**Background**

We supply toys to a large discount chain and renegotiate the price every year. The chain wants a push-and-go battle robot for children from five years up. The child pushes it along the floor and lets go. It runs on by itself while its upper body turns and its fists sweep round. A hit on the chest makes the head spring up, and that robot has lost. We expect to sell 200,000 a year. Further characters will follow, so a new upper body must fit on unchanged running gear.

**Goals**

- One push of at most 200 mm, with at most 8 N, sends it at least 1.5 m over a smooth hard floor.
- The upper body makes at least two turns per metre. The child can switch the turning off.
- A fist that meets a finger or a table leg pushes with no more than 1 N, and nothing breaks.
- Two robots can score on each other. A push of 2 N on the chest releases the head, which rises at least 7 mm. Pressing it down with at most 5 N resets it.
- The arms can be posed and stay put. The shoulders turn fully and the elbows bend at least 75 degrees.

**Constraints**

- No batteries.
- Pack room, with head down and arms hanging naturally: 200 mm wide, 135 mm high, 70 mm deep.
- Mass at most 150 g.
- Toy safety rules for the age group apply. The toy must survive a 70 N upward pull on the head, a child leaning on the upper body with 50 N, and a 60 N press on the chest.
- Forcing or holding the wheels must not damage the drive.
- Price: USD 1.80 ex works, packed.

# The design

## What one push has to pay for

I design for 0.5 m/s at release. The toy, estimated at 110 g, then carries only 0.5 × 0.11 × 0.5² = 0.014 J. With an estimated 3 mN m of drag at the axle, a 35 mm tyre feels 3 / 17.5 = 0.17 N, so 1.5 m needs 0.26 J. The toy needs an energy store.

| Store | Sized at the brief's limits | Verdict |
|---|---|---|
| Wind-up spring | needs a ratchet and reversing gear to be wound by a forward push and then drive forward | more pieces |
| 30 mm steel disc on the axle | 0.33 J at 28.6 rad/s takes 7 kg | impossible |
| Flywheel, two 3:1 stages | nine times the inertia of the last row: 119 g of the 150 g | too heavy |
| Flywheel, three 3:1 stages | 13 g of steel | chosen |

The flywheel is 24 mm across, 10 mm in the bore and 4.5 mm thick: π/4 × (24² − 10²) × 4.5 × 0.00785 = 13.2 g, or 1.1 × 10⁻⁶ kg m². At 27:1 it turns at 771 rad/s and stores 0.33 J. The price decides its form: three 1.5 mm blanks from strip, not a turned disc.

## Letting the wheels be forced

At the tyres the flywheel feels like 2.65 kg. A shove to 0.5 m/s within 5 mm would need 66 N there. The first mesh would see about 150 N on a 3 mm wide tooth of module 0.5, some 340 MPa, which breaks acetal.

So the discs sit on a nylon bush, which a spring seats with 1.6 N on a 20 degree acetal cone. With friction of 0.25 and a mean radius of 2.7 mm it slips at 0.25 × 1.6 × 2.7 / sin 20° = 3.2 N mm. That is 3.2 × 27 / 17.5 = 5 N at the tyres and about 26 MPa in the tooth. A hand moving at 0.5 m/s charges the flywheel in 0.27 s, over 134 mm.

## Turning the body without hanging it on a shaft

A 10-tooth pinion on the axle gear drives a 30-tooth crown gear on an upright shaft. A bevel pair would need both gears set axially; here the straight pinion may float. The body turns 1 / (π × 0.035) / 3 = 3.0 times per metre.

If the shaft also carried the body, 10 N pressed on a fist 95 mm out would put 950 N mm on its 2 mm square end, or 710 MPa. Instead a lip of the torso runs round a 25 mm neck on the base, between a thrust ring and a flange. Leaning with 50 N gives 0.4 MPa on the ring. The shaft carries only the torque and the small forces of its gear. A new character needs just this lip and two slots for the clutch ring.

The shaft's nylon hub has 16 notches, driven against two noses of an acetal spring ring. It is set to click over at 40 N mm. A lever at the hip draws the hub 3 mm down, out of the ring, and the toy runs without spinning.

## Scoring a hit

At the fist the clutch gives about half a newton, too little to work a button steadily. The blow's energy has to do it. Two 12 g arms centred about 65 mm out, turning at 9.5 rad/s, hold some 4.6 mJ. The button needs 1.7 mm against a mean 0.73 N of spring and 0.4 N of friction: 1.9 mJ.

The button pushes a flat latch off two hooks on the neck stem. A single hook would tip the stem; two hooks, within 1 mm of the spring's line, hardly do. The head rises 9 mm, and ramps under the hooks move the latch aside at reset.

Under the 70 N pull each hook carries 35 N on a 3.65 mm² root, or 9.6 MPa in shear. With the head up, the pull lands on a 1.25 mm rib of the rear shell, which is still to be worked out.

## Force and motion at each axis

| Axis | Needs | Has |
|---|---|---|
| Drive axle | 3 N mm drag (estimate) | flywheel, up to 86 N mm before slip |
| Waist | bearing friction | 40 N mm before it clicks |
| Shoulder | about 3 N mm arm weight | about 40 N mm friction (estimate) |
| Elbow | about 2 N mm to stay put, more to strike | about 15 N mm friction (estimate) |
| Button | 1.3 N to release | the blow |
| Head | under 0.1 N weight | spring, 1.2 N latched, 0.2 N at the top |

Shoulders and elbows get O-rings of 1 mm cord squeezed to 0.8 mm. A scatter of 0.1 mm leaves half the squeeze, where a plain plastic fit would go from stiff to loose.

The axle is 2.5 mm with 2 mm ends. Leaning puts 25 N on each wheel, up to 21.75 mm outside the gearbox's bearing: 544 N mm / 1.53 mm³ = 354 MPa. Hard-drawn C45 carries this, as it yields above 500 MPa; the drawing must ask for that state. All shaft bearings are greased plain holes in plastic; rolling bearings would break the price.

## Standing on wheels and toes

Two 12 mm rollers at the toes carry the front. As the arms turn, I estimate that the centre of mass moves from 6 mm ahead of the axle to 4 mm behind it. Two skids 26 mm behind the axle, 0.8 mm above the floor, catch the toy after a two degree rock.

## Pieces, materials and processes

| Pieces | Material | Process and what it asks |
|---|---|---|
| Base, torso, head, arm shells, leg plate, trim, button, latch, wheel hubs | ABS | injection moulded; mostly 1.2 mm walls, one degree of draft, halves that open without slides |
| Gearbox frame and two covers | ABS | injection moulded; 1 mm walls, level shaft holes along the draw, the upright shaft's holes split between frame and cover |
| Gears, crown gear, pinion, rollers, hip lever, clutch ring, neck stem | acetal | injection moulded; rounded roots on the spur teeth, a slide for the neck stem's bore |
| Clutch hub, flywheel bush | PA6 | injection moulded; runs against acetal |
| Tyres | TPE | injection moulded; four slides for the tread |
| Axle, waist and flywheel shafts | steel C45 | headed and knurled wire |
| Two gear shafts | steel C10C | cut wire |
| Flywheel discs | steel DC01 | stamped |
| Three springs | spring steel | coiled |

Bought: twelve ST2.2 × 8 tapping screws and four O-rings. At 200,000 a year every moulding earns its own tool. One pair of upper arm halves serves both arms. There are no cables or hoses.

## Building it up

1. Press the discs on their bush, then the axle gear, flywheel pinion and crown gear on their shafts.
2. Stack the gearbox from one side on the gear cover, and cement it.
3. Close the base round gearbox and hip lever with four screws. Add leg plate, rollers, wheels and clutch ring.
4. Close each arm from the fist up.
5. Lay the torso front face down with latch and button in it, and push the stem in until it latches.
6. Lay in base and arms, screw on the back, and cement the head round the stem.

Screws open the base and torso shells. The cemented gearbox is replaced whole.

## Check against the brief

| Target | Verdict |
|---|---|
| Push at most 8 N, 200 mm | 134 mm calculated; 5 N along, but 7.8 N with the press down, so open |
| Runs 1.5 m | to be tested; 0.33 J / 0.17 N = 1.9 m |
| Two turns per metre, can be switched off | met: 3.0, hip lever |
| Blocked fist at most 1 N | to be tested; 40 / 60 = 0.67 N steady at the fist's inner edge. The first blow must be harder, as the button takes 1.3 N: ask the buyer if the limit covers it |
| Release at 2 N, rise 7 mm | 1.3 N calculated, to be tested with a prouder button; rise met: 9 mm, and at 7 mm the spring still has 0.4 N against under 0.1 N weight |
| Robots score on each other | open: a forearm pointing forward gives way at 15 / 43.5 = 0.34 N across the fist, so the elbows need more friction; then to be tested |
| Reset at most 5 N | to be tested; estimate 2 N |
| Shoulders turn fully, elbows 75 degrees | met: no stop at the shoulders, 90 degrees at the elbows |
| Arms stay put | to be tested |
| No batteries | met |
| Pack room | met: about 183 × 120 × 60 mm of 200 × 135 × 70 mm |
| 150 g | estimate 110 g, to be weighed |
| 70, 50 and 60 N | to be tested |
| Other toy safety rules | not shown; edges, pinch gaps, drops, paint and plastics to be tested for the buyer's markets |
| Forced wheels | slip clutch; to be tested |
| New characters on the same running gear | met: only the lip and two slots join them |
| USD 1.80 | not costed; stamped discs, plain bearings, slide-free shells and shared upper arms serve it |

Trade-offs, and what stays open:

- The toy's weight alone does not give 5 N of grip. At a friction of 0.7 the child must press down with about 6 N. With the 5 N along, that makes 7.8 N, too near 8 N on a guess: a softer clutch spring must use up the spare travel.
- Cone friction will scatter, and the push force with it; it must be measured before the spring is fixed.
- The button stands 1.7 mm proud and releases at 1.7 mm. A broad flat object only just releases it; the fist's rounded outer side dips about 1 mm further. The button must stand prouder.
- With 0.8 mm under the skids, this is a toy for hard floors.
- Switching the spin back on can take 16 N at the lever's finger if notches and noses do not line up; longer lead-ins must bring this down.
- 76 pieces are many for this price, which must be costed before tools are ordered.

design.py (build123d, millimetres) builds the pieces and their assembly, and ends with product, the parts list, where each made piece names the folder of its shop programs. Its other words: bodies: what moves as one, the first standing still; joins: how the copies of a body hold; joints: a tree, each at 0 in the pose drawn; after: joints that move first; holds_by: the pair that keeps a setting, or hand, or load; stops: copies that meet at the end of a range; couples: gears, screws, belts and cables; followers: pushed along until they touch; rolls: how it runs on the floor; springs: their two ends; order: each copy with the way it comes from, and how far; show: about six seconds of the product at work; along: threaded on before the wire is fixed; pushed: stays until it is moved on; bends: pressed aside as the other moves; yearly: how many are made in a year; spec: the ratings, loads, sizes and flows of such a product; aside: pushed off its place meanwhile; tools: tool points with their payload. Part 1 of 3:

FILE: design.py
"""Push-and-go battle robot: a flywheel drives the wheels and spins the torso, and a blow on the chest pops the head."""
from functools import cache
from math import acos, cos, degrees, pi, radians, sin, tan

from build123d import *


# Every half shell lies on its parting face: X across, Y up, Z out of the mould.
# Base, torso and head keep Y as the height above the floor.

# Mouldings
WALL = 1.2
CASE_WALL = 1  # gearbox, wheel wells and hubs
DRAFT = 1
RIB_DRAFT = 0.6
RIB = 1
PEG_D, PEG_LENGTH, PEG_BOSS_D = 1.6, 1.8, 3.5
PEG_PLAY = 0.15
RUNNING_PLAY = 0.1  # steel shafts in moulded holes
PIVOT_PLAY = 0.2  # mouldings that turn or slide in mouldings
GLUE_PLAY = 0.1
LEAD = 0.4  # lead-in chamfer of bores and seats
STRETCH, HUB_STRETCH = 0.025, 0.015  # of acetal and of ABS bores, which a knurl on the shaft holds

# O-rings give shoulders (greased) and elbows (dry) their friction
RING_BORE, ELBOW_RING_BORE, CORD, SQUEEZED, RING_GROOVE = 9, 4, 1, 0.8, 1.2

# ST2.2 x 8 tapping screws and their bosses; two diameters of full thread engage
SCREW_D, SCREW_LENGTH, SCREW_HEAD_D, SCREW_HEAD_H = 2.2, 8, 4.2, 1.8
PILOT_D, PILOT_DEPTH, CLEARANCE_D = 1.75, 6.9, 2.4
BOSS_D, TUBE_D, RECESS_D = 4.4, 6.5, 4.6
SEAT, SPIGOT = 1.6, 0.8  # floor under a screw's head; how far a boss nests in its tube
ARM_JOINT = 2.1  # how far an arm's boss reaches into the rear half

# Wheels and rollers
TYRE_D, TYRE_IN, TYRE_OUT, TYRE_SHOULDER, SIDEWALL = 35, 28.8, 38.7, 2.2, 1.1
TREAD_DEPTH, TREAD_BLOCKS, TREAD_GAP = 0.6, 28, 0.7
TREAD_GROOVES, TREAD_GROOVE_WIDTH = (31.2, 35), 0.5
HUB_FACE_D, HUB_WEB, SPOKES = 26, 35.4, 6
RIM_D, TYRE_BORE, HUB_IN = 32, 31.3, 26.6
BEAD_BORE, BEAD_WIDTH = 28.6, 1.5  # the tyre's bead reaches in behind the rim
RIM_IN = TYRE_IN + BEAD_WIDTH
AXLE_Z = TYRE_D / 2
AXLE_D, AXLE_END_D, AXLE_LENGTH = 2.5, 2, 74  # the knurled ends pass freely through gear and bearings
ROLLER_D, ROLLER_WIDTH, ROLLER_X, ROLLER_AHEAD = 12, 2.5, 18.2, 26.3
STUB_D, STUB_SPAN = 2, 5.8

# Base
FLOOR_Z = 3
BASE_DEPTH = 20  # from the axle to the front and to the back
FENDER_X, FENDER_TOP, WELL_X = 32, 39.3, 26
HIP_SEAM = [(24.6, 33), (24.6, 45.5), (23, 47), (23, 51.2)]
HIP_FRONT = [(0, HIP_SEAM), (16, [(24.3, 33.3), (24.3, 43), (22.7, 45), (22.7, 50.9)]),
             (BASE_DEPTH, [(19.2, 34), (19.2, 42.8), (18.8, 44.8), (18.8, 50.7)])]
HIP_REAR = [(0, HIP_SEAM), (18, [(24.3, 33.3), (24.3, 45.2), (22.7, 46.7), (22.7, 50.9)]),
            (BASE_DEPTH, [(21.6, 34), (21.6, 44.6), (21, 46), (21, 50.7)])]
HIP_RING_R, HIP_RING_TOP, LUG_X = 20.5, 57.6, 23.2
COLUMN_AT, COLUMN_R = (16.2, 12), 3.2
COLLAR_R, COLLAR_TOP = 18.2, 62.1
LUG_ROOM_X, LUG_ROOM_DEPTH = 21.9, 2.3
HIP_RIBS = [(13.5, 48.2), (12, 45.1), (9.8, 42)]  # inner end and height
HIP_STUDS = [(21, 48, 2.4), (22, 40.5, 3.3)]
BASE_SCREWS = [(x * side, z) for x, z in ((22.3, 6.9), (16.2, 47.3)) for side in (1, -1)]
BOSS_CORED_TO, CRADLE_X = 16, 7.2
LEG_PEGS = [(0, 28), (0, 9.5)]
HEEL_X, HEEL_BEHIND, HEEL_CLEAR = 6, 26, 0.8  # the toy rocks 2 degrees onto its skids, which never lift the wheels off the floor

# Gear train, 27:1 up to the flywheel and 3:1 down to the waist
MODULE, PRESSURE_ANGLE, BACKLASH = 0.5, 20, 0.05
SHIFT, WHEEL_ADDENDUM, PINION_ADDENDUM, TIP_CLEARANCE, ROOT_RADIUS = 0.35, 1, 0.85, 0.2, 0.38  # in modules
STAGES = [(30, 10), (30, 10), (24, 8)]
STAGE_ANGLES = [55, 102, 165]  # from one shaft to the next, measured from +y toward +z
TAKE_OFF_TEETH, CROWN_TEETH = 10, 30
AXLE_WHEEL_WIDTH, WHEEL_WIDTH, PINION_WIDTH, END_FLOAT = 3, 2, 3.7, 0.2
GEAR_SHAFT_D, COVER_SEAT, FRAME_SEAT, SEAT_PLAY = 1.5, 3, 1.2, 0.05
SHAFTS = [(0, AXLE_Z)]  # y and z of the axle, the two gears and the flywheel
for (wheel, pinion), angle in zip(STAGES, STAGE_ANGLES):
    centres = MODULE * (wheel + pinion) / 2
    SHAFTS.append((SHAFTS[-1][0] + centres * cos(radians(angle)), SHAFTS[-1][1] + centres * sin(radians(angle))))

# Gearbox, along x
GEAR_COVER_X, PARTITION_X, FLYWHEEL_COVER_X = -18.8, -11.6, 10.2
CASE_FRONT, CASE_BACK, CASE_BOTTOM, CASE_TOP = -17.8, 16.2, 7, 51.3
CASE_OUTLINE = [(CASE_FRONT, CASE_BOTTOM, 6), (CASE_BACK, CASE_BOTTOM, 10), (CASE_BACK, 43.5, 4), (7, CASE_TOP, 8), (CASE_FRONT, CASE_TOP, 13.6)]
GEAR_COVER_OUTLINE = [(-17.5, 7.3, 6), (15.9, 7.3, 10), (15.9, 43.6, 3.5), (-8.5, 43.6, 5), (-17.5, 22, 6)]
PILLARS, PILLAR_D, PILLAR_PIN_D, PILLAR_PIN_LENGTH = [(-15.3, 17), (13.7, 39)], 4, 1.8, 3
# The case's sides are open between the places where the base's cradles bear: y, z, width and height
CASE_NOTCHES = [(CASE_FRONT, 27, 4, 13), (CASE_BACK, 27.5, 4, 15), (-2.5, CASE_BOTTOM, 12, 4), (-14, 47.5, 14, 13), (13.5, 49, 9, 10), (14, 9.5, 11, 10)]
GEAR_COVER_NOTCHES = [(CASE_BACK, 25, 4, 18), (-2, CASE_BOTTOM, 16, 4), (2.5, 43.6, 13, 4), (-13, 31.5, 8, 12)]
GEAR_WINDOWS = [(-8, 25.5, 8), (-8.5, 13.5, 7), (8.5, 15.5, 7)]  # y, z and diameter, for greasing
FLYWHEEL_WINDOWS = [(-10, 43, 7), (3.5, 43.5, 10), (7.5, 30, 11), (-9, 29.5, 11), (-8.5, 14, 8), (8, 16, 9)]
WHEEL_X = PARTITION_X - 0.1 - END_FLOAT  # inner face of the axle gear
TAKE_OFF_END, AXLE_COLLAR_D, COLLAR_T = -6.6, 3.6, 0.8
GEAR_SHAFT_X = GEAR_COVER_X + CASE_WALL - COVER_SEAT
GEAR_SHAFT_LENGTH = PARTITION_X + FRAME_SEAT - GEAR_SHAFT_X

# Flywheel and its cone clutch, which centres the discs and slips at 3.2 N mm: a push of 5 N at the tyres
DISC_D, DISC_T, DISCS, DISC_BORE, DISC_X = 24, 1.5, 3, 10, -9.1
BUSH_D, CRUSH_RIBS, CRUSH_RIB_D, OVER_RIBS = 10.08, 6, 0.8, 10.24  # the ribs grip with twice the moulding's tolerance
BUSH_FLANGE_D, BUSH_FROM, BUSH_TO, SPRING_CUP = 11.4, DISC_X - 0.8, DISC_X + DISCS * DISC_T, 1
BUSH_BORE = 2.3  # as moulded; it stays clear of the shaft when the discs and damp have closed it
CONE_D, CONE_ANGLE, CONE_FROM, CONE_TO = 6.8, 20, DISC_X - 1, DISC_X + 2.5
CLUTCH_SPRING = dict(wire=0.3, outer=4, active_coils=5, free_length=9.2, fitted_length=4.4)  # presses with 1.6 N
CONE_LIFT, FLYWHEEL_STOP_D = 0.6, 3  # a knock lifts the bush off its cone only as far as a step of the shaft
FLYWHEEL_COLLAR_X = BUSH_TO + CLUTCH_SPRING["fitted_length"]
FLYWHEEL_PINION_X, FLYWHEEL_SHOULDER_X = PARTITION_X - 2.8, PARTITION_X + 0.3
FLYWHEEL_SHAFT_D, FLYWHEEL_SHAFT_FROM, FLYWHEEL_SHAFT_TO, FLYWHEEL_COLLAR_D, FLYWHEEL_BOSS_D = 2, GEAR_COVER_X + CASE_WALL, 4.1, 4, 4

# Waist shaft: the gearbox's shelf lies between its collar and the crown gear, and keeps the teeth in mesh
WAIST_SHAFT_D, WAIST_SHAFT_FROM, WAIST_SHAFT_TO, WAIST_COLLAR_D, CROWN_SEAT_D = 3, 19.1, 64, 5.2, 2.4
SQUARE, SQUARE_FROM, SQUARE_PLAY = 2, CASE_TOP + 0.3, 0.15
CROWN_R = (7.3, 8.6)
CROWN_TIP_Z, CROWN_ROOT_Z, CROWN_BACK_Z = 19.8, 20.75, 21.8
CROWN_TOOTH = [(0.24, 0.52), (0.19, 0.75)]  # half widths at tip and root, at the inner and the outer radius
SHELF_Z, SHELF_T, SHELF_WIDTH = CROWN_BACK_Z + END_FLOAT, 1.5, 7

# Waist bearing, greased: the torso's lip runs between a thrust ring and a flange on the base's neck
WAIST_Z, LIP_T = 62.7, 1.4
WAIST_NECK_R, THRUST_R, WAIST_FLANGE_R = 12.5, 14, 15
WAIST_FLANGE_Z = WAIST_Z + LIP_T + PIVOT_PLAY
WAIST_FLANGE_TOP = WAIST_FLANGE_Z + WALL

# Waist clutch: a notched hub spreads a spring ring by its two noses; greased, it clicks over at 40 N mm either way
CLUTCH_R, CLUTCH_T, CLUTCH_HEIGHT, CLUTCH_FROM = 12, 1.1, 2.5, WAIST_FLANGE_TOP + 0.1
CLUTCH_TO = CLUTCH_FROM + CLUTCH_HEIGHT
STAR_R, STAR_T, STAR_TOP, DETENTS, DETENT_FLANK = 9, 2.2, CLUTCH_TO + 0.25, 16, 22
DETENT_DEPTH, NOSE_R, NOSE_LEAD, EAR_WIDTH, EAR_R, EAR_FILLET = 0.5, 1, 0.9, 3, 15.5, 0.5
DETENT_PRELOAD = 0.15  # the ring presses with its noses this far into the hub's notches
HUB_STEM_D, SPOOL_D, SPOOL_T = 4.8, 10.4, 1
HUB_RIM_R, HUB_TOP = 8.1, STAR_TOP + 1.3  # a rim on the hub stays between the noses when the hub is down, and keeps the ring centred

# Hip peg: the end of a lever, whose finger draws the clutch hub down out of its ring when the peg is pushed up
HIP_PEG_D, HIP_PEG_X, HIP_PEG_Z = 2.8, 27.3, 51.4
LEVER_AT, LEVER_T, LEVER_PIN_D, LEVER_PIN_LENGTH, SELECTOR_SWING = (13.2, 54.3), 1.3, 2.4, 4, 18
FINGER_AT, FINGER_D, HUB_DROP = (3.9, 56.8), 1.8, 3
GATE, GATE_FLANK = 0.55, 30  # the lever springs this far aside over the ridge between the slot's two notches, which takes 2 N

# Torso; its seam runs through the shoulders and the neck, and steps forward to the waist axis at the belly
WAIST_R, BELLY_Z, BELLY_R, CHEST_Z = 18.4, 66.8, 19.3, 72
SEAM_Y = 9
BELLY_GATE_X = 17.2
SHOULDER_X, SHOULDER_Z = 26, 89
CHEST_FRONT, BACK_DEPTH = 32.5, 13
ROOF_Z, ROOF_EDGE, ROOF_FALL = 101.25, 7, tan(radians(19))
CHEST_SEAM = [(19.5, CHEST_Z), (22, 82), (22.2, 100.5), (20, 103.5), (12.9, 103.5), (10, 101.4)]
POD_SEAM = [(12, CHEST_Z), (25.8, CHEST_Z), (29.4, 74.3), (29.4, 78.3), (25.8, 81), (12, 81)]
SOCKET_SEAM = [(17, 80), (SHOULDER_X, 80), (SHOULDER_X, 97), (24.7, 98.6), (17, 98.6)]
# Sections of the chest, the back and a side pod: depth from the seam, and the right half of the outline
CHEST_LEVELS = [(0, CHEST_SEAM),
                (ROOF_EDGE, [(19.4, 72.1), (21.9, 82), (22, 99.7), (19.8, 102.4), (12.9, 102.5), (10, ROOF_Z)]),
                (29, [(15, 72.5), (16.5, 82), (17, 90.5), (15, 93.7), (12, 94), (9.5, ROOF_Z - (29 - ROOF_EDGE) * ROOF_FALL)]),
                (CHEST_FRONT, [(11.5, 72.8), (13, 82), (13.8, 89.5), (13, 91.6), (11.5, 92.5),
                               (9.3, ROOF_Z - (CHEST_FRONT - ROOF_EDGE) * ROOF_FALL)])]
BACK_LEVELS = [(0, CHEST_SEAM), (10.5, [(19.3, 72.2), (21.8, 82), (22, 100.3), (19.8, 103.2), (13, 103.2), (10, 101.2)]),
               (BACK_DEPTH, [(17.6, 72.5), (19.4, 82), (19.4, 98.6), (17.8, 100.8), (13.1, 100.8), (10, 100)])]
POD_LEVELS = [(0, POD_SEAM), (24, [(12, 72.4), (24.3, 72.4), (27.3, 74.9), (27.3, 77.9), (24.3, 80.5), (12, 80.5)]),
              (28, [(12, 72.8), (22.6, 72.8), (25.5, 75.6), (25.5, 77.1), (22.6, 79.9), (12, 79.9)])]
POD_GROOVE_X, POD_GROOVE_END_X, POD_GROOVE_LENGTH = 28.7, 26.1, 26  # floor of the groove along each pod, at the seam and at its end
SOCKET_WALL, THRUST_PAD = 1.8, 0.3
TAIL_RIB_X, TAIL_RIB_T = 16.7, 1.3  # the shoulder's inner bearing
# Each screw's place, and how far ahead of the seam its bosses meet
TORSO_SCREWS = [((x * side, z), joint) for x, z, joint in ((13, 78.2, 21), (11.5, 96, 3)) for side in (1, -1)]
VENT_RIBS = [(84.5, 1.3, 17), (80.4, 1.3, 16.8), (76.3, 2.3, 16)]  # height, thickness, outer end
STRAP_X, STRAP_WIDTH, STRAP_END = 6.8, 4, 11
SURROUND_T = 3.5
SURROUND_PEGS = [(-10, 89.3), (10, 89.3)]

# Chest button, latch and pop-up head
BUTTON_OUTLINE = [(5.3, 72.1), (6.8, 73.6), (7.7, 84.1), (6.1, 85.7)]
BUTTON_FACE, BUTTON_GAP, BUTTON_WALL = 37.7, 0.3, 1.5
BUTTON_POCKET = [(5.6, 71.7), (7.2, 73.3), (7.8, 79.6), (9.7, 79.6), (9.7, 86.1)]
BUTTON_TRAVEL, POCKET_FLOOR, BUTTON_SPRING_Z = 2.5, 28, 77.3
BUTTON_SPRING = dict(wire=0.3, outer=5, active_coils=5, free_length=12, fitted_length=8.2)  # 0.6 N at rest; 1.3 N frees the head from the greased latch
LATCH_Z, LATCH_T, LATCH_WIDTH, LATCH_BAR, TONGUE_WIDTH = 82.3, 2.2, 18, 3.5, 5
STEM, STEM_FROM, NECK, GUIDE_PLAY = 8.4, 76, 6.4, 0.15
HOOK, HOOK_BITE, HOOK_HEIGHT = 1.6, 1.7, 3.3  # how far each hook stands out sideways, and lies under the latch along its travel
WEB_X = STEM / 2 + HOOK + PIVOT_PLAY  # the hooks run between two webs, whose ends are the latch's rails
LATCH_LUG_GAP, LATCH_LUG_LENGTH, LATCH_LUG_HEIGHT = 0.6, 3.6, 2  # the latch's guide lugs stand this far behind the hooks
HEAD_LIFT, HEAD_PRESS = 9, 0.85  # pressed right down, the hooks are 0.7 clear under the latch
HEAD_SPRING = dict(wire=0.35, outer=5.8, active_coils=8, free_length=25, fitted_length=14.5)  # 1.2 N when latched
SPRING_SEAT_Z, SPRING_FENCE_TOP = 71.9, 74.6
JAW_Z, CHIN_Z, BROW_Z, CREST_Z, HEIGHT = 102.3, 97.7, 109.8, 113.6, 120
FACE_SEAM = [(8.5, JAW_Z), (10.3, 104), (10.3, 107.3), (8.8, 110.5)]
BROW_SEAM = [(7.1, 109.3), (7, CREST_Z)]
CREST_SEAM = [(6.7, 113), (7.5, 115), (7.5, 118.3), (6, HEIGHT), (4.8, 119.3)]
EAR_SEAM = [(9, 103), (12.7, 104.3), (12.7, 109.4), (12, 110), (9, 110)]
HEAD_PEGS, HEAD_FLOOR = [(0, 116.6)], 1.8  # the floor takes a pull on the head into the stem's groove
HEAD_ROOM_DEPTH = 7.2  # of the rear half

# Upper arm and its armour, measured from the shoulder
ELBOW = (40.3, -4)
ARM_DEPTH, CHEEK_D, DISC_DEPTH = 5, 10.6, 7
ARM_OUTLINE = [(0.3, -6.3), (7, -5.7), (13, -4.2), (16, -4.2), (19.5, -8.2), (23, -8.2), (25, -7), (36.5, -7),
               (36.5, -0.6), (28.5, 2), (23.5, 8.3), (15, 8.3), (12, 6.5), (0.3, 6.5)]
PIVOT_D, PIVOT_FLANGE_D, PIVOT_FLANGE_T, PIVOT_TAIL_D, PIVOT_CORE_D = 9, 11.8, 1.5, 6.6, 4.2
ELBOW_PIN_D, TONGUE_DEPTH, TONGUE_R = 4.2, 3, 4.6
ARM_PEGS = [(6, 0), (30, -2.9)]
ARMOUR_DEPTH, ARMOUR_SCREW, ARMOUR_PEG = 6.9, (18.6, 3.2), (23.8, 13.8)
ARMOUR_OUTLINE = [(5.9, 10, 0.8), (16.4, -10.2, 1.5), (21.8, -7.5, 1), (22.5, -3.3), (29.5, -0.2, 0.6), (29.3, 2.3),
                  (31.9, 5.2, 1.5), (25.8, 19, 2.2), (8.8, 14.8, 1.5), (9.2, 11.4)]

# Forearm and fist, measured from the elbow with the forearm hanging straight down
FOREARM_DEPTH, PLATE_DEPTH = 4.8, 5.8
FOREARM_OUTLINE = [(-6.2, -2.8), (-7.5, -8), (-8.3, -9.4), (-10.3, -18.5), (-9, -27.3), (-6.5, -30.8), (10.4, -30.8),
                   (11, -27.4), (13.7, -25.3), (11.7, -12.8), (8.6, -9.1), (7.9, -6.3), (7.7, -1.5), (0, -1)]
CAP_AT, CAP_D = (-8.4, -22.4), 9.8
CUFF_X, CUFF_WIDTH, CUFF_DEPTH, WRIST = 1.4, 21, 8, -33.6
FOREARM_SCREW, FOREARM_PEG = (3.8, -25.3), (1, -11)
FIST_AT, FIST_DEPTH, THUMB_FROM, BALL_AT, BALL_D = (0, -43.5), 7.3, 4.6, (4.3, -36.4), 5
PALM_OUTLINE = [(1, WRIST - 0.1), (2.2, -39.4), (4.2, -48), (8.4, -52), (13, -43.3, 22), (10, WRIST - 0.1)]
FINGER_OUTLINE = [(6.6, -47.9), (-1.3, -48.4), (-3, -47.1), (-2.6, -43.2), (-6, -42.3), (-7.5, -43), (-8.2, -48), (-7, -50.7),
                  (-0.6, -53, 12), (4.2, -52.8), (7.2, -51)]
THUMB_OUTLINE = [(3, WRIST - 0.2), (-1.5, WRIST - 0.2), (-3.2, -34.6), (-9.4, -38, 3), (-10.4, -42.4), (-6.9, -43.4),
                 (-4.4, -41, 4), (-1, -39.5), (3, -39.5)]
WRIST_X, WRIST_STEM, WRIST_HEAD, WRIST_DEPTH = 4.4, 6, 9, 2.2

LEFT_ELBOW, RIGHT_ELBOW, RIGHT_SWING = 26, 11, 8
ELBOW_RANGE = (6, 96)


# ---------------------------------------------------------------- sketches and features

def both(points):
    """The whole of an outline that is symmetric about X = 0, from its right half, bottom to top."""
    return points + [(-p[0], *p[1:]) for p in reversed(points) if p[0]]


def box(x0, x1, y0, y1):
    (x0, x1), (y0, y1) = sorted((x0, x1)), sorted((y0, y1))
    return [(x0, y0), (x1, y0), (x1, y1), (x0, y1)]


def around(at, width, height):
    return box(at[0] - width / 2, at[0] + width / 2, at[1] - height / 2, at[1] + height / 2)


def turned(points, angle, at=(0, 0)):
    c, s = cos(radians(angle)), sin(radians(angle))
    return [(at[0] + x * c - y * s, at[1] + x * s + y * c) for x, y in points]


def inset(points, by):
    """An outline moved inward, with mitred corners; a third number is a corner's radius."""
    ring = [Vector(p[0], p[1]) for p in points]
    way = 1 if sum(a.cross(b).Z for a, b in zip(ring, ring[1:] + ring[:1])) > 0 else -1
    moved = []
    for k, point in enumerate(ring):
        a, b = (point - ring[k - 1]).normalized(), (ring[(k + 1) % len(ring)] - point).normalized()
        mitre = point + Vector(-a.Y - b.Y, a.X + b.X) * (way * by / (1 + a.dot(b)))
        radius = [r - by * (1 if a.cross(b).Z * way > 0 else -1) for r in points[k][2:]]
        moved.append((mitre.X, mitre.Y, *[r for r in radius if r > 0.2]))
    return moved


def facets(*levels):
    """A flat-sided loft through (Z, outline) levels with the same number of corners."""
    rings = [[Vector(p[0], p[1], z) for p in points] for z, points in sorted(levels, key=lambda level: level[0])]
    if sum(a.cross(b).Z for a, b in zip(rings[0], rings[0][1:] + rings[0][:1])) < 0:
        rings = [ring[::-1] for ring in rings]
    sides = [rings[0][::-1], rings[-1]]
    for low, high in zip(rings, rings[1:]):
        for k in range(len(low)):
            a, b, c, d = low[k - 1], low[k], high[k], high[k - 1]
            twist = (b - a).cross(c - a).normalized().dot(d - a)
            sides += [[a, b, c, d]] if abs(twist) < 1e-7 else [[a, b, c], [a, c, d]] if twist < 0 else [[a, b, d], [b, c, d]]
    return Solid(Shell([Face(Wire.make_polygon(side)) for side in sides])).fix().clean()


def mirrored(levels):
    return [(z, both(points)) for z, points in levels]


def inside(levels, wall=WALL):
    """The room that leaves an even wall in a loft that is open at its first level."""
    (z0, first), *knees, (z1, last) = levels
    return facets((z0, inset(first, wall)), *[(z - wall / 3, inset(points, wall)) for z, points in knees],
                  (z1 - wall, inset(last, wall * (0.6 if knees else 1))))


def pad(points, z0, z1, lean=DRAFT, edge=0):
    """An outline extruded from z0 to z1, narrowing by its draft, with its corners and its far edge rounded."""
    solid = facets((z0, points), (z1, inset(points, abs(z1 - z0) * tan(radians(lean)))))
    for x, y, radius in (p for p in points if len(p) > 2):
        upright = [e for e in solid.edges() if abs(e.start_point().Z - e.end_point().Z) > 0.9 * abs(z1 - z0)]
        solid = solid.fillet(radius, [min(upright, key=lambda e: e.distance_to((x, y, z0)))])
    return solid.fillet(edge, solid.edges().group_by(Axis.Z)[-1 if z1 > z0 else 0]) if edge else solid


def post(at, d, z0, z1, lean=DRAFT, edge=0):
    """A round boss or core pin, d across at z0, narrowing toward z1, where its edge may be rounded."""
    plane, length = Plane((*at, z0), z_dir=(0, 0, z1 - z0)), abs(z1 - z0)
    solid = Solid.make_cone(d / 2, d / 2 - length * tan(radians(lean)), length, plane) if lean else Solid.make_cylinder(d / 2, length, plane)
    return solid.fillet(edge, [solid.edges().sort_by(Axis.Z)[-1 if z1 > z0 else 0]]) if edge else solid


def mouth(at, d, z, way, lead=LEAD):
    """The lead-in of a bore of diameter d that begins at z and runs the given way."""
    return post(at, d + 2 * lead, z, z + way * (lead + 0.05), 45)


def rib(points, tip, root):
    """An inside rib that has its outline at the tip and thickens toward the wall."""
    return pad(points, tip, root, -RIB_DRAFT)


def rod(start, end, d):
    way = Vector(end) - Vector(start)
    return Solid.make_cylinder(d / 2, way.length, Plane(start, z_dir=way))


def dome(at, d, z, height):
    """A rivet head, d across where it stands on z."""
    radius = (d * d / 4 + height * height) / (2 * height)
    sunk = degrees(acos(min((height + 0.4) / radius, 1) - 1)) - 90
    return Solid.make_sphere(radius, Plane((*at, z + height - radius)), angle1=sunk)


def prism(points, x0, x1):
    """A side view in (Z, Y), drawn across from x0 to x1."""
    return Solid.extrude(Face(Wire.make_polygon([(x0, y, z) for z, y in points])), (x1 - x0, 0, 0))


def drum(points, z=0):
    """Half a turn of an (R, Y) profile about an upright axis that lies at Z = z."""
    profile = Face(Wire.make_polygon([(r, y, z) for r, y in points]))
    return Solid.revolve(profile, 180, Axis((0, 0, z), (0, -1, 0)))


def spindle(points, y=0):
    """Half a turn of an (X, R) profile about a level axis that lies in the parting face at Y = y."""
    return Solid.revolve(Face(Wire.make_polygon([(x, y + r) for x, r in points])), 180, Axis((0, y, 0), (1, 0, 0)))


def pair(*solids):
    """Features and their mirror images on the other side."""
    return [*solids, *(solid.mirror(Plane.YZ) for solid in solids)]


def within(body, solids):
    return [piece for solid in solids for piece in (solid & body).solids()]


def tight(d, stretch=STRETCH):
    """The bore that is pressed on a shaft of diameter d."""
    return round(d * (1 - stretch), 2)


def screw_boss(at, joint, root):
    return post(at, BOSS_D, joint, root, -RIB_DRAFT)


def pilot(at, joint, depth=PILOT_DEPTH):
    return post(at, PILOT_D, joint, joint + depth, RIB_DRAFT)


def screw_tube(at, joint, root):
    return post(at, TUBE_D, joint - SPIGOT, root, -RIB_DRAFT)


def screw_recess(at, joint, top):
    return post(at, RECESS_D, joint + SEAT, top, -RIB_DRAFT)


def screw_way(at, joint):
    """The clearance hole, and the counterbore that centres the other half's boss."""
    return [post(at, CLEARANCE_D, joint, joint + SEAT + 0.1, 0), post(at, BOSS_D + 0.15, joint, joint - SPIGOT - 0.1, 0)]


def add_pegs(skin, places, male, root):
    """Bosses with locating pegs or their sockets, inside a half shell."""
    add(within(skin, [post(at, PEG_BOSS_D, 0, root, -RIB_DRAFT) for at in places]))
    if male:
        add([post(at, PEG_D, 0, -PEG_LENGTH, 2, edge=0.3) for at in places])
    else:
        add([post(at, PEG_D + PEG_PLAY, 0, PEG_LENGTH + 0.4, 2) for at in places], mode=Mode.SUBTRACT)


def fluted_dish(at, z):
    """The sunk, fluted face of the elbow and wrist discs."""
    star = lambda outer, inner: [turned([(inner if k % 2 else outer, 0)], k * 10, at)[0] for k in range(36)]
    return [post(at, 7.2, z + 0.1, z - 0.2, 20), facets((z - 1.2, star(1.9, 1.6)), (z - 0.15, star(3.4, 2.8)))]


# ---------------------------------------------------------------- base

def arch(radius, half_width, bottom=0):
    """Half of the tunnel shape that the mudguards and the lower body share."""
    centre = FENDER_TOP - BASE_DEPTH
    with BuildPart() as tunnel:
        with BuildSketch(Plane.YZ):
            with BuildLine():
                Polyline((centre + radius, 0), (bottom, 0), (bottom, radius), (centre, radius))
                RadiusArc((centre, radius), (centre + radius, 0), radius)
            make_face()
        extrude(amount=half_width, both=True)
    return tunnel.part.solid()


def column(radius, bottom, top):
    """An upright round column on the hip ring, whose outer side runs on straight to the seam."""
    x, z = COLUMN_AT
    block = pad(box(x - radius - 0.3, x + radius + 0.3, bottom, top), 0, z + radius)
    return block.fillet(radius, block.edges().group_by(Axis.Z)[-1].sort_by(Axis.X)[::3])


@cache
def base_skin(front):
    """The outside of a base half: mudguards, hip block, hip ring and collar."""
    with BuildPart() as skin:
        add(arch(BASE_DEPTH, FENDER_X + 1))
        add(pad(box(-FENDER_X, FENDER_X, FLOOR_Z, FENDER_TOP + 5), 0, BASE_DEPTH + 1), mode=Mode.INTERSECT)
        fillet([e for e in skin.edges() if abs(e.center().X) > FENDER_X - 1 and e.center().Z > 5 and e.center().Y > 5], 1.2)
        # two stepped panels on each mudguard
        for rise, panel in ((0.4, [(17.9, 18.2), (28.8, 18.2), (28.8, 25.5), (24.4, 33), (21, 33), (21, 22.4), (17.9, 20.2)]),
                            (0.8, [(18, 19), (26.6, 19), (26.6, 26.5), (23.6, 31.5), (21.3, 31.5), (21.3, 22.3), (18, 20.1)])):
            add(pair(*within(arch(BASE_DEPTH + rise, FENDER_X), [pad(panel, 10, BASE_DEPTH + 2, 2)])))
        add(pad(box(-20.6, 20.6, FENDER_TOP - BASE_DEPTH, 36), 0, BASE_DEPTH))
        add(facets(*mirrored(HIP_FRONT if front else HIP_REAR)))
        # hip ring and collar
        turret = drum([(0, 50), (HIP_RING_R, 50), (HIP_RING_R, HIP_RING_TOP - 0.2), (COLLAR_R, HIP_RING_TOP), (COLLAR_R, COLLAR_TOP + 1),
                       (0, COLLAR_TOP + 1)])
        add(turret & pad(box(-30, 30, 50.2, COLLAR_TOP), 0, 25, RIB_DRAFT))
        # thrust ring, neck and flange of the waist bearing
        add(drum([(0, COLLAR_TOP - 1), (THRUST_R + LEAD, COLLAR_TOP - 1), (THRUST_R + LEAD, WAIST_Z - LEAD), (THRUST_R, WAIST_Z - 0.05),
                  (WAIST_NECK_R, WAIST_Z), (WAIST_NECK_R, WAIST_FLANGE_Z), (WAIST_FLANGE_R - LEAD, WAIST_FLANGE_Z + 0.05),
                  (WAIST_FLANGE_R, WAIST_FLANGE_Z + LEAD), (WAIST_FLANGE_R, WAIST_FLANGE_TOP - 0.1), (WAIST_NECK_R - WALL, WAIST_FLANGE_TOP),
                  (0, WAIST_FLANGE_TOP)]))
        add(pad(box(-LUG_X, LUG_X, HIP_PEG_Z - HIP_PEG_D, HIP_RING_TOP + 0.1), 0, 3.6))
        # two round columns with dished tops, and a block with a sunk panel between them
        add(pair(column(COLUMN_R, 50, HIP_RING_TOP - 0.3)))
        add(pair(post((COLUMN_AT[0] + 0.4, HIP_RING_TOP + 0.6), 4, COLUMN_AT[1] + 1.2, COLUMN_AT[1] + COLUMN_R + 1, -10)), mode=Mode.SUBTRACT)
        add(facets((18, box(-3.9, 3.9, 50, HIP_RING_TOP - 0.3)), (21.6, box(-3.7, 3.7, 50.2, HIP_RING_TOP - 0.6))))
        add(pad(box(-3.2, 3.2, 52, HIP_RING_TOP - 1.1), 21.7, 21.1, 25), mode=Mode.SUBTRACT)
        band = drum([(17, HIP_RING_TOP - 0.5), (19.6, HIP_RING_TOP - 0.5), (18.7, COLLAR_TOP - 0.4), (17, COLLAR_TOP - 0.4)])
        add(pair(*within(band, [pad([(3.6, 56), (21, 56), (21, 59.2), (15, 59.2), (13, 60.6), (5.5, 60.6), (3.6, 61.7)], 0, 21)])))
        relief = drum([(19.1, HIP_RING_TOP), (21, HIP_RING_TOP), (21, 60), (18.65, 60)])
        add(pair(*within(relief, [pad([(6.4, 58.2), (13, 58.2), (11.4, 59.6), (4.8, 59.6)], 12, 21, -DRAFT)])), mode=Mode.SUBTRACT)
        add(facets((17, both([(3.4, 57.3), (3.4, 58.6), (0.9, 61.8)])), (19.8, both([(1.6, 57.4), (1.6, 58.4), (0.3, 60.2)]))))
        if front:
            # thigh plates with a rolled lower edge and three ribs each, corner studs, and the buckle with its diamond and two pipes
            thigh = facets((18.6, box(8, 18.7, 36.6, 50.6)), (21.6, box(8, 18.2, 36.7, 50.2)))
            add(pair(thigh.fillet(2.6, thigh.edges().group_by(Axis.Z)[-1].sort_by(Axis.Y)[:1])))
            add(pair(*[pad([(*p, 0.5) for p in box(x, 18.4, y - 0.75, y + 0.75)], 20.2, 22.4, 3) for x, y in HIP_RIBS]))
            add(pair(*[post((x, y), d + 0.4, 16, 20.2, 3, edge=0.5) for x, y, d in HIP_STUDS]))
            add(facets((19, both([(6.4, 33.2), (8.9, 36.2), (8.9, 50.8)])), (22.2, both([(6.3, 33.4), (8.7, 36.3), (8.7, 50.7)])),
                       (23.2, both([(5.6, 34.4), (7.8, 36.8), (7.8, 50.2)]))))
            add(pad(box(-5.3, 5.3, 42.6, 50.3), 23, 23.9, 25))
            add(facets((23.8, both([(0, 43.9), (1.9, 46.8), (0, 49.7)])), (24.8, both([(0, 46.1), (0.45, 46.8), (0, 47.5)]))))
            add(pair(Solid.make_sphere(1.95, Plane((4, 37.6, 23.2))), rod((4, 35.2, 23.2), (4, 37.6, 23.2), 3.9),
                     Solid.make_sphere(1.95, Plane((4, 35.2, 23.2)))))
        else:
            add(facets((19, box(-9, 9, 34, 50.8)), (22, box(-8, 8, 35, 50.4))))  # back plate
            add(facets((19, box(-7.4, 7.4, FLOOR_Z + 0.4, 13)), (HEEL_BEHIND + 2, box(-7.2, 7.2, FLOOR_Z + 0.56, 7))))  # heel
            add(pair(facets((0, box(HEEL_X - 1.1, HEEL_X + 1.1, HEEL_CLEAR - 0.5, 4)), (HEEL_BEHIND, box(HEEL_X - 0.8, HEEL_X + 0.8, HEEL_CLEAR, 4)),
                            (HEEL_BEHIND + 1.8, box(HEEL_X - 0.75, HEEL_X + 0.75, 2, 4)))))  # skids
    return skin.part.solid()


@cache
def base_room(front):
    inner, ring, collar = BASE_DEPTH - WALL, HIP_RING_R - WALL, COLLAR_R - WALL
    with BuildPart() as room:
        add(arch(inner, WELL_X) & pad(box(CASE_WALL - WELL_X, WELL_X - CASE_WALL, FLOOR_Z + WALL, 50), 0, BASE_DEPTH, RIB_DRAFT))
        add(pad(box(-19.4, 19.4, 15, 40), 0, inner))
        add(inside(mirrored(HIP_FRONT if front else HIP_REAR)) & pad(box(-30, 30, 20, HIP_SEAM[-1][1] - WALL), 0, BASE_DEPTH))
        turret = drum([(0, 45), (ring, 45), (ring, HIP_RING_TOP - WALL - 0.2), (collar, HIP_RING_TOP - WALL), (collar, COLLAR_TOP), (0, COLLAR_TOP)])
        add(turret & pad(box(-30, 30, 46, COLLAR_TOP - WALL), 0, 25, RIB_DRAFT))
        add(pad(box(-LUG_ROOM_X, LUG_ROOM_X, 46, HIP_RING_TOP - WALL), 0, LUG_ROOM_DEPTH))
        add(pair(column(COLUMN_R - WALL, 46, HIP_RING_TOP - 2.4)))
        add(pad(box(-7, 7, 36.8, 49.3), 18, 21.8 if front else 20.7))
        if front:
            add(pad(box(-16.8, 16.8, 38.4, 49.2), 18, 20.3))
    return room.part.solid()


def peg_line(swing, off=0):
    """Two points on the hip peg's axis, or off above it, either side of the hip's wall."""
    return turned([(x - LEVER_AT[0], HIP_PEG_Z + off - LEVER_AT[1]) for x in (LUG_ROOM_X - 2, HIP_PEG_X)], swing, LEVER_AT)


def peg_slot(front):
    """The front half has a notch for each setting and a ridge between them; the rear half leaves the peg room to spring past."""
    radius, ends = HIP_PEG_D / 2, ((0, -1), (SELECTOR_SWING, 1))
    if front:
        notch, slope = radius + 0.07, radians(GATE_FLANK)
        notches = [rod(*peg_line(swing, -way * RUNNING_PLAY / 2), 2 * notch) for swing, way in ends]
        flanks = [facets(*[(z, peg_line(swing) + peg_line(swing, -way * (notch - z * cos(slope)) / sin(slope))[::-1])
                           for z in (radius - GATE - 0.1, notch * cos(slope))]) for swing, way in ends]
        return [*notches, *flanks, pad(peg_line(0) + peg_line(SELECTOR_SWING)[::-1], 0, radius - GATE, 0)]
    low, high = (peg_line(swing, way * (radius + 0.06)) for swing, way in ends)
    return [pad([(-x, y) for x, y in low + high[::-1]], 0, radius + GATE + PIVOT_PLAY)]


def base_half(front):
    """A base half with what both share: wheel wells, gearbox nest, axle holes, clutch hub's bearing, lever's pivot and peg slot."""
    side, skin, inner = (1 if front else -1), base_skin(front), BASE_DEPTH - WALL
    case_end = (-CASE_FRONT if front else CASE_BACK) + 0.1
    with BuildPart() as half:
        add(skin)
        add(base_room(front), mode=Mode.SUBTRACT)
        add(pair(arch(inner, FENDER_X + 1) & pad(box(WELL_X, FENDER_X + 5, -5, 50), 0, BASE_DEPTH, RIB_DRAFT)), mode=Mode.SUBTRACT)
        # nest for the gearbox
        window = pad(box(-20, 20, CASE_BOTTOM - 0.22, CASE_TOP + 0.2), 0, case_end, RIB_DRAFT)
        cradles = [rib(around((side * x, (FLOOR_Z + top) / 2), RIB, top - FLOOR_Z), 0, BASE_DEPTH + 2) - window
                   for x, top in ((-CRADLE_X, CASE_TOP + 4), (CRADLE_X, 20))]
        stops = [rib(around((side * x, 36), RIB, 5), 12, BASE_DEPTH + 2) for x in (GEAR_COVER_X - 0.75, FLYWHEEL_COVER_X + 0.75)]
        pivot, cheek = (side * LEVER_AT[0], LEVER_AT[1]), LEVER_T / 2 + RUNNING_PLAY
        add(within(base_room(front), [*cradles, *stops, post(pivot, BOSS_D, cheek, BASE_DEPTH, -RIB_DRAFT)]))
        # the hollow of the neck, into which the clutch hub sinks
        add(drum(box(0, WAIST_NECK_R - WALL, COLLAR_TOP - 1, CLUTCH_TO)) & pad(box(-20, 20, COLLAR_TOP, CLUTCH_TO), 0, WAIST_NECK_R, RIB_DRAFT),
            mode=Mode.SUBTRACT)
        add([rod((0, COLLAR_TOP - 2, 0), (0, COLLAR_TOP + 1, 0), HUB_STEM_D + PIVOT_PLAY),
             post(pivot, LEVER_PIN_D + PEG_PLAY, cheek, COLUMN_AT[1], RIB_DRAFT), mouth(pivot, LEVER_PIN_D + PEG_PLAY, cheek, 1, 0.3),
             rod((-WELL_X - 1, AXLE_Z, 0), (WELL_X + 1, AXLE_Z, 0), AXLE_D + PIVOT_PLAY), *peg_slot(front)], mode=Mode.SUBTRACT)
    return half.part


def to_wall(at):
    """What ties a base screw's boss to the corner or the roof next to it."""
    x, y = at
    return rib(box(x - 1.2, x + 1.2, y, y + 4) if y > AXLE_Z else box(x, x * 1.2, y, 0), 0, BASE_DEPTH + 1)


def leg_windows(top):
    return pair(pad([(*p, 1.5) for p in box(2.8, 15.5, 6.5, 32)], BASE_DEPTH - WALL, top, 0))


def make_base_front():
    with BuildPart() as base:
        add(base_half(True))
        add(within(base_room(True), [solid for at in BASE_SCREWS for solid in (screw_boss(at, -SPIGOT, BASE_DEPTH + 1), to_wall(at))]))
        add([screw_boss(at, -SPIGOT, 0) for at in BASE_SCREWS])
        # pilots, holes and windows behind the leg plate, and the fingers that shut the rollers in
        add([pilot(at, -SPIGOT, BOSS_CORED_TO + SPIGOT) for at in BASE_SCREWS], mode=Mode.SUBTRACT)
        add([*leg_windows(BASE_DEPTH), *[post(at, PEG_D + PEG_PLAY, BASE_DEPTH - WALL, BASE_DEPTH, 0) for at in LEG_PEGS]], mode=Mode.SUBTRACT)
        add(pair(*[pad(around((ROLLER_X + x, ROLLER_D / 2), 1.2, STUB_D), BASE_DEPTH, ROLLER_AHEAD - STUB_D / 2 - 0.1) for x in (-2.3, 2.3)]))
    return base.part


def make_base_rear():
    with BuildPart() as base:
        add(base_half(False))
        add(within(base_room(False), [solid for at in BASE_SCREWS for solid in (screw_tube(at, SPIGOT, BASE_DEPTH), to_wall(at))]))
        add([cut for at in BASE_SCREWS for cut in (screw_recess(at, SPIGOT, BASE_DEPTH + 5), *screw_way(at, SPIGOT))], mode=Mode.SUBTRACT)
        add(facets((BASE_DEPTH - WALL - 0.1, box(-6.1, 6.1, 4.7, 11.6)), (HEEL_BEHIND + 0.6, box(-6, 6, 4.8, 6.4))), mode=Mode.SUBTRACT)
        # the skids slope down from the floor to the heel
        below = [(-1, -2), (HEEL_BEHIND - 1, -2), (HEEL_BEHIND - 1, HEEL_CLEAR - 0.02), (0, FLOOR_Z - 0.1), (-1, FLOOR_Z - 0.1)]
        add(pair(prism(below, HEEL_X - 1.5, HEEL_X + 1.5)), mode=Mode.SUBTRACT)
    return base.part


@cache
def leg_plate_skin():
    """Knees, three shin bands and feet in relief, either side of a centre strip with three chevrons."""
    back = BASE_DEPTH
    with BuildPart() as skin:
        add(pad(both([(6, FLOOR_Z + 0.2), (6, 32.9)]), back, back + WALL))
        add(pair(
            facets((back, [(2.6, 23.2), (20.3, 23.2), (20.5, 38), (18.9, 36.4), (9.1, 36), (6.5, 33), (2.6, 33)]),
                   (22, [(3, 23.3), (20.2, 23.3), (20.3, 37.6), (18.6, 36.2), (9.2, 35.8), (6.6, 32.9), (3, 32.9)]),
                   (24.6, [(8.4, 25), (17.2, 25), (17.2, 33.4), (16, 33.5), (9.6, 33.5), (8.1, 33), (7.9, 32.4)])),
            facets((back, [(2, 20.3), (17.6, 20.3), (20, 22), (20, 23.9), (2, 23.9)]),
                   (22, [(2.4, 20.5), (17.5, 20.5), (19.8, 22.1), (19.8, 23.6), (2.4, 23.6)]),
                   (23.9, [(8, 21), (16.3, 21), (17.2, 22.3), (17.2, 23.3), (8, 23.3)])),
            facets((back, box(1.5, 17.5, 16.8, 20.8)), (21.7, box(2, 17.3, 17, 20.6)), (23.2, box(8, 16, 17.4, 18))),
            facets((back, [(1.8, 12.5), (17.6, 12.5), (18.8, 17.1), (1.8, 17.1)]), (22, [(2.2, 12.6), (17.5, 12.6), (18.6, 16.9), (2.2, 16.9)]),
                   (23.5, [(8, 15.6), (16.4, 15.6), (16.6, 16.6), (8, 16.6)])),
            facets((back, box(2.1, 25.5, FLOOR_Z, 14.8)), (23, box(2.8, 25.2, FLOOR_Z + 0.1, 13.2)), (25.7, box(5.4, 23.6, FLOOR_Z + 0.2, 12.2)),
                   (28.6, box(8.4, 22.4, 4.2, 6.9)))))
        add(pair(pad(around((12.6, 29.3), 6.4, 6.4), 24.7, 24.1, 30)), mode=Mode.SUBTRACT)
        add(pair(pad(around((12.6, 29.3), 4.2, 4.2), 24, 24.8, 30)))
        add(pad(box(-1.7, 1.7, 23.8, 32.4), 21, 22.2, 12))
        add([pad(both([(0, tip), (width, tip + width), (width, top)]), 21, high, 12)
             for tip, width, top, high in ((14.6, 3.2, 19, 22), (16, 3.2, 22.6, 22.6), (8, 1.8, 14.2, 21.8))])
        add(pair(pad(around((ROLLER_X, ROLLER_D / 2), STUB_SPAN + 0.4, 2.6), 29, 27.8, 20)), mode=Mode.SUBTRACT)
    return skin.part.solid()


def make_leg_plate():
    axle = ROLLER_D / 2
    with BuildPart() as plate:
        add(leg_plate_skin())
        add(pair(facets((BASE_DEPTH, box(4.2, 19, 24.4, 32.2)), (21.3, box(4.3, 18.9, 24.5, 32.1)), (22.9, box(7.4, 17.4, 25.6, 32))),
                 facets((BASE_DEPTH, box(4.2, 16, 11, 26)), (21.1, box(5, 15.8, 11.1, 25.9))),
                 facets((BASE_DEPTH, box(3.6, 13.9, 4.3, 13)), (23, box(4.2, 13.85, 4.35, 11.8)), (25, box(6.2, 13.8, 4.4, 11.1)),
                        (27.3, box(8.8, 13.7, 5.1, 6.6))),
                 facets((BASE_DEPTH, box(21, 24.2, 8.3, 13.2)), (24.5, box(21.1, 22.9, 8.4, 11.3)))),
            mode=Mode.SUBTRACT)  # cored from behind
        # cross-shaped slots: each roller goes in from behind, and its stubs stop at the throat
        add(pair(pad(box(ROLLER_X - 1.7, ROLLER_X + 1.7, 0, 12.5), BASE_DEPTH, 30, RIB_DRAFT),
                 pad(around((ROLLER_X, axle), STUB_SPAN + 0.5, STUB_D + 0.33), BASE_DEPTH, ROLLER_AHEAD, RIB_DRAFT),
                 rod((ROLLER_X - STUB_SPAN / 2 - 0.15, axle, ROLLER_AHEAD), (ROLLER_X + STUB_SPAN / 2 + 0.15, axle, ROLLER_AHEAD), STUB_D + 0.15),
                 pad(around((ROLLER_X, axle), STUB_SPAN + 0.2, 1.3), ROLLER_AHEAD, 28.5, 0)), mode=Mode.SUBTRACT)
        add([post(at, PEG_D, BASE_DEPTH, BASE_DEPTH - WALL, 0, edge=0.3) for at in LEG_PEGS])
    return plate.part


def make_roller():
    with BuildPart() as roller:
        Cylinder(ROLLER_D / 2, ROLLER_WIDTH)
        fillet(roller.edges().filter_by(GeomType.CIRCLE), 1)
        Cylinder(STUB_D / 2, STUB_SPAN)
        chamfer(roller.edges().group_by(Axis.Z)[0] + roller.edges().group_by(Axis.Z)[-1], 0.2)
    return roller.part


def make_wheel_hub():
    """Z is the distance from the middle of the axle. It is pressed on until the axle's end meets the floor of its bore."""
    rim, face, shoulder, front = RIM_D / 2, HUB_FACE_D / 2, TYRE_OUT - SIDEWALL, TYRE_OUT - 0.2
    with BuildPart() as hub:
        with BuildSketch(Plane.XZ):
            Polygon((0, HUB_IN), (2, HUB_IN), (2.1, HUB_WEB), (face - 1, HUB_WEB), (face - 0.9, shoulder - CASE_WALL),
                    (rim - CASE_WALL, shoulder - CASE_WALL), (rim - CASE_WALL + 0.12, RIM_IN), (rim + 0.1, RIM_IN),
                    (rim, shoulder - LEAD), (rim - LEAD, shoulder), (face, shoulder), (face - 0.1, front), (face - 1.3, front),
                    (face - 1.9, HUB_WEB + CASE_WALL), (2.6, HUB_WEB + CASE_WALL), (2.4, front), (0, front), align=None)
        revolve()
        add([pad(turned([(2, -1.1), (face - 1.2, -0.8), (face - 1.2, 0.8), (2, 1.1)], k * 360 / SPOKES), HUB_WEB + 0.9, front - 0.5, 5)
             for k in range(SPOKES)])
        add(post((0, 0), tight(AXLE_END_D, HUB_STRETCH), HUB_IN, AXLE_LENGTH / 2, 0), mode=Mode.SUBTRACT)
        add(post((0, 0), AXLE_END_D + 0.6, HUB_IN, HUB_IN + 0.6, 30), mode=Mode.SUBTRACT)
    return hub.part

def make_tyre():
    """Z is the distance from the middle of the axle. Three rows of tread blocks, the middle one staggered; sidewall and bead hold the rim between them."""
    outer, face, pitch = TYRE_D / 2, HUB_FACE_D / 2 + 0.05, 360 / TREAD_BLOCKS
    block_angle = pitch - degrees(TREAD_GAP / outer)
    edges = [TYRE_IN, *(z + side * TREAD_GROOVE_WIDTH / 2 for z in TREAD_GROOVES for side in (-1, 1)), TYRE_OUT - 0.15]
    with BuildPart() as tyre:
        with BuildSketch(Plane.XZ) as carcass:
            Polygon(*box(face, outer - TREAD_DEPTH, TYRE_IN, TYRE_OUT), align=None)
            fillet(carcass.vertices().sort_by_distance((outer, TYRE_OUT, 0))[0], TYRE_SHOULDER - 0.4)
        revolve()
        for row, (start, end) in enumerate(zip(edges[::2], edges[1::2])):
            with BuildSketch(Plane.XZ, mode=Mode.PRIVATE) as tread:
                Polygon(*box(face + 1, outer, start, end), align=None)
                if row == 2:
                    fillet(tread.vertices().sort_by_distance((outer, end, 0))[0], TYRE_SHOULDER)
            block = Solid.revolve(Plane.XZ * tread.sketch_local.face(), block_angle, Axis.Z)
            add([block.rotate(Axis.Z, (k + row % 2 / 2) * pitch - block_angle / 2) for k in range(TREAD_BLOCKS)])
        add([post((0, 0), TYRE_BORE, TYRE_OUT - SIDEWALL, RIM_IN, -RIB_DRAFT), post((0, 0), BEAD_BORE, RIM_IN, TYRE_IN, -DRAFT),
             mouth((0, 0), BEAD_BORE, TYRE_IN, 1)], mode=Mode.SUBTRACT)
    return tyre.part


# ---------------------------------------------------------------- drive
# Gears and shafts are drawn along Z, which is x in the toy, or the height for those of the waist.

def gear_outline(teeth, pinion):
    """Involute teeth with rounded roots and one on +X. Pinions are shifted outward and topped, wheels are shifted inward."""
    shift, addendum, mate = (SHIFT, PINION_ADDENDUM, WHEEL_ADDENDUM) if pinion else (-SHIFT, WHEEL_ADDENDUM, PINION_ADDENDUM)
    pressure, pitch = radians(PRESSURE_ANGLE), MODULE * teeth / 2
    base, tip, root = pitch * cos(pressure), pitch + MODULE * (addendum + shift), pitch - MODULE * (mate + TIP_CLEARANCE - shift)
    involute = lambda angle: tan(angle) - angle

    def flank(radius, way, tooth):
        half = (pi / 2 + 2 * shift * tan(pressure) - BACKLASH / MODULE) / teeth + involute(pressure) - involute(acos(min(base / radius, 1)))
        return turned([(radius, 0)], degrees(way * half) + tooth * 360 / teeth)[0]

    start, edges = max(base, root), []
    for k in range(teeth):
        for way in (-1, 1):
            edges.append(Edge.make_three_point_arc(*[flank(r, way, k) for r in (start, (start + tip) / 2, tip)]))
            if root < base:
                edges.append(Edge.make_line(flank(root, way, k), flank(base, way, k)))
        edges += [Edge.make_line(flank(tip, -1, k), flank(tip, 1, k)), Edge.make_line(flank(root, 1, k), flank(root, -1, k + 1))]
    outline = Face(Wire(edges))
    return outline.fillet_2d(MODULE * ROOT_RADIUS, [corner for corner in outline.vertices() if Vector(corner).length < root + 0.01])


def add_teeth(teeth, pinion, z0, z1):
    extrude(Pos(0, 0, z0) * gear_outline(teeth, pinion), z1 - z0, dir=(0, 0, 1))


def axle_gear_pocket():
    return post((0, 0), 11.4, WHEEL_X - AXLE_WHEEL_WIDTH, WHEEL_X - AXLE_WHEEL_WIDTH / 2, 5)


def make_axle_gear():
    """The first wheel of the train, with the pinion that takes the waist drive off; it is pressed up to the axle's collar."""
    hub_end = WHEEL_X - WHEEL_WIDTH - PINION_WIDTH
    with BuildPart() as gear:
        add_teeth(STAGES[0][0], False, WHEEL_X - AXLE_WHEEL_WIDTH, WHEEL_X)
        add_teeth(TAKE_OFF_TEETH, True, WHEEL_X, TAKE_OFF_END)
        add([post((0, 0), 9, WHEEL_X, WHEEL_X + END_FLOAT, 0), post((0, 0), 6.4, WHEEL_X, PARTITION_X + CASE_WALL), post((0, 0), 4, WHEEL_X, hub_end)])
        add(axle_gear_pocket() - post((0, 0), 5.4, WHEEL_X - AXLE_WHEEL_WIDTH / 2, hub_end, 5), mode=Mode.SUBTRACT)
        # the bore grips under the wheel, and tapers out under the pinion
        add([post((0, 0), tight(AXLE_D), hub_end, WHEEL_X, 0), post((0, 0), tight(AXLE_D), WHEEL_X, TAKE_OFF_END, -RIB_DRAFT),
             mouth((0, 0), AXLE_D, TAKE_OFF_END, -1, 0.3)], mode=Mode.SUBTRACT)
    return gear.part


def compound_gear(wheel, pinion):
    with BuildPart() as gear:
        add_teeth(wheel, False, 0, WHEEL_WIDTH)
        add_teeth(pinion, True, WHEEL_WIDTH, WHEEL_WIDTH + PINION_WIDTH)
        add(post((0, 0), 3.6, 0, -END_FLOAT, 0))
        add(post((0, 0), GEAR_SHAFT_D + RUNNING_PLAY, -END_FLOAT, WHEEL_WIDTH + PINION_WIDTH, 0), mode=Mode.SUBTRACT)
    return gear.part


def make_first_gear():
    return compound_gear(STAGES[1][0], STAGES[0][1])


def make_second_gear():
    return compound_gear(STAGES[2][0], STAGES[1][1])


def clutch_cone(to):
    return post((0, 0), CONE_D, CONE_FROM, to, CONE_ANGLE)


def make_flywheel_pinion():
    """The pinion and the clutch's cone; the step in its bore is pressed up to the shaft's shoulder."""
    with BuildPart() as pinion:
        add_teeth(STAGES[2][1], True, FLYWHEEL_PINION_X, FLYWHEEL_SHOULDER_X)
        add([post((0, 0), 5.4, CONE_FROM, FLYWHEEL_SHOULDER_X), clutch_cone(CONE_TO)])
        add([post((0, 0), tight(GEAR_SHAFT_D), FLYWHEEL_PINION_X, CONE_TO, 0), post((0, 0), tight(FLYWHEEL_SHAFT_D), FLYWHEEL_SHOULDER_X, CONE_TO, 0),
             mouth((0, 0), tight(FLYWHEEL_SHAFT_D), CONE_TO, -1, 0.3)], mode=Mode.SUBTRACT)
    return pinion.part


def make_flywheel_bush():
    """The discs are pressed over its crush ribs up to its flange. The spring in its cup seats it on the pinion's cone, without play."""
    cup = CLUTCH_SPRING["outer"] + 0.3
    with BuildPart() as bush:
        add([post((0, 0), BUSH_FLANGE_D, DISC_X, BUSH_FROM), post((0, 0), BUSH_D, DISC_X, BUSH_TO, 0, edge=0.3),
             post((0, 0), cup + 2 * RIB, BUSH_TO, BUSH_TO + SPRING_CUP, 5)])
        with PolarLocations((OVER_RIBS - CRUSH_RIB_D) / 2, CRUSH_RIBS):
            add(post((0, 0), CRUSH_RIB_D, DISC_X, BUSH_TO - 0.3, 0, edge=0.3))
        add([clutch_cone(CONE_TO + 0.4), post((0, 0), BUSH_BORE, CONE_TO, BUSH_TO, 0),
             post((0, 0), cup, BUSH_TO, BUSH_TO + SPRING_CUP, -5)], mode=Mode.SUBTRACT)
    return bush.part


def washer(outer, bore, thickness):
    with BuildPart() as ring:
        with BuildSketch():
            Circle(outer / 2)
            Circle(bore / 2, mode=Mode.SUBTRACT)
        extrude(amount=thickness)
    return ring.part


def make_flywheel_disc():
    return washer(DISC_D, DISC_BORE, DISC_T)


def o_ring(bore):
    with BuildPart() as ring:
        Torus((bore + CORD) / 2, CORD / 2)
    return ring.part


def make_friction_ring():
    return o_ring(RING_BORE)


def make_elbow_ring():
    return o_ring(ELBOW_RING_BORE)


def coil(spring):
    return washer(spring["outer"], spring["outer"] - 2 * spring["wire"], spring["fitted_length"])


def make_clutch_spring():
    return coil(CLUTCH_SPRING)


def make_button_spring():
    return coil(BUTTON_SPRING)


def make_head_spring():
    return coil(HEAD_SPRING)


def shaft_profile(z0, *steps):
    """(R, Z) of a headed shaft with chamfered ends, from one end of its axis round to the other; each step is a diameter and where it ends."""
    starts = [z0, *(z for _, z in steps)]
    (r0, _), *body, (r1, z1) = [(d / 2, z) for (d, end), start in zip(steps, starts) for z in (start, end)]
    return [(0, z0), (r0 - 0.3, z0), (r0, z0 + 0.3), *body, (r1, z1 - 0.3), (r1 - 0.3, z1), (0, z1)]


SHELF_TOP = SHELF_Z + SHELF_T + 0.03
AXLE_PROFILE = shaft_profile(-AXLE_LENGTH / 2, (AXLE_END_D, -HUB_IN), (AXLE_D, TAKE_OFF_END), (AXLE_COLLAR_D, TAKE_OFF_END + COLLAR_T),
                             (AXLE_D, HUB_IN), (AXLE_END_D, AXLE_LENGTH / 2))
GEAR_SHAFT_PROFILE = shaft_profile(0, (GEAR_SHAFT_D, GEAR_SHAFT_LENGTH))
FLYWHEEL_SHAFT_PROFILE = shaft_profile(FLYWHEEL_SHAFT_FROM, (GEAR_SHAFT_D, FLYWHEEL_SHOULDER_X), (FLYWHEEL_SHAFT_D, BUSH_TO + CONE_LIFT),
                                       (FLYWHEEL_STOP_D, FLYWHEEL_COLLAR_X - 0.5),
                                       (CLUTCH_SPRING["outer"] - 2 * CLUTCH_SPRING["wire"] - 0.2, FLYWHEEL_COLLAR_X),
                                       (FLYWHEEL_COLLAR_D, FLYWHEEL_COLLAR_X + COLLAR_T), (GEAR_SHAFT_D, FLYWHEEL_SHAFT_TO))
WAIST_SHAFT_PROFILE = shaft_profile(WAIST_SHAFT_FROM, (CROWN_SEAT_D, CROWN_BACK_Z), (WAIST_SHAFT_D, SHELF_TOP), (WAIST_COLLAR_D, SHELF_TOP + COLLAR_T),
                                    (WAIST_SHAFT_D, WAIST_SHAFT_TO))


def shaft(profile):
    with BuildPart() as steel:
        with BuildSketch(Plane.XZ):
            Polygon(*profile, align=None)
        revolve()
    return steel.part
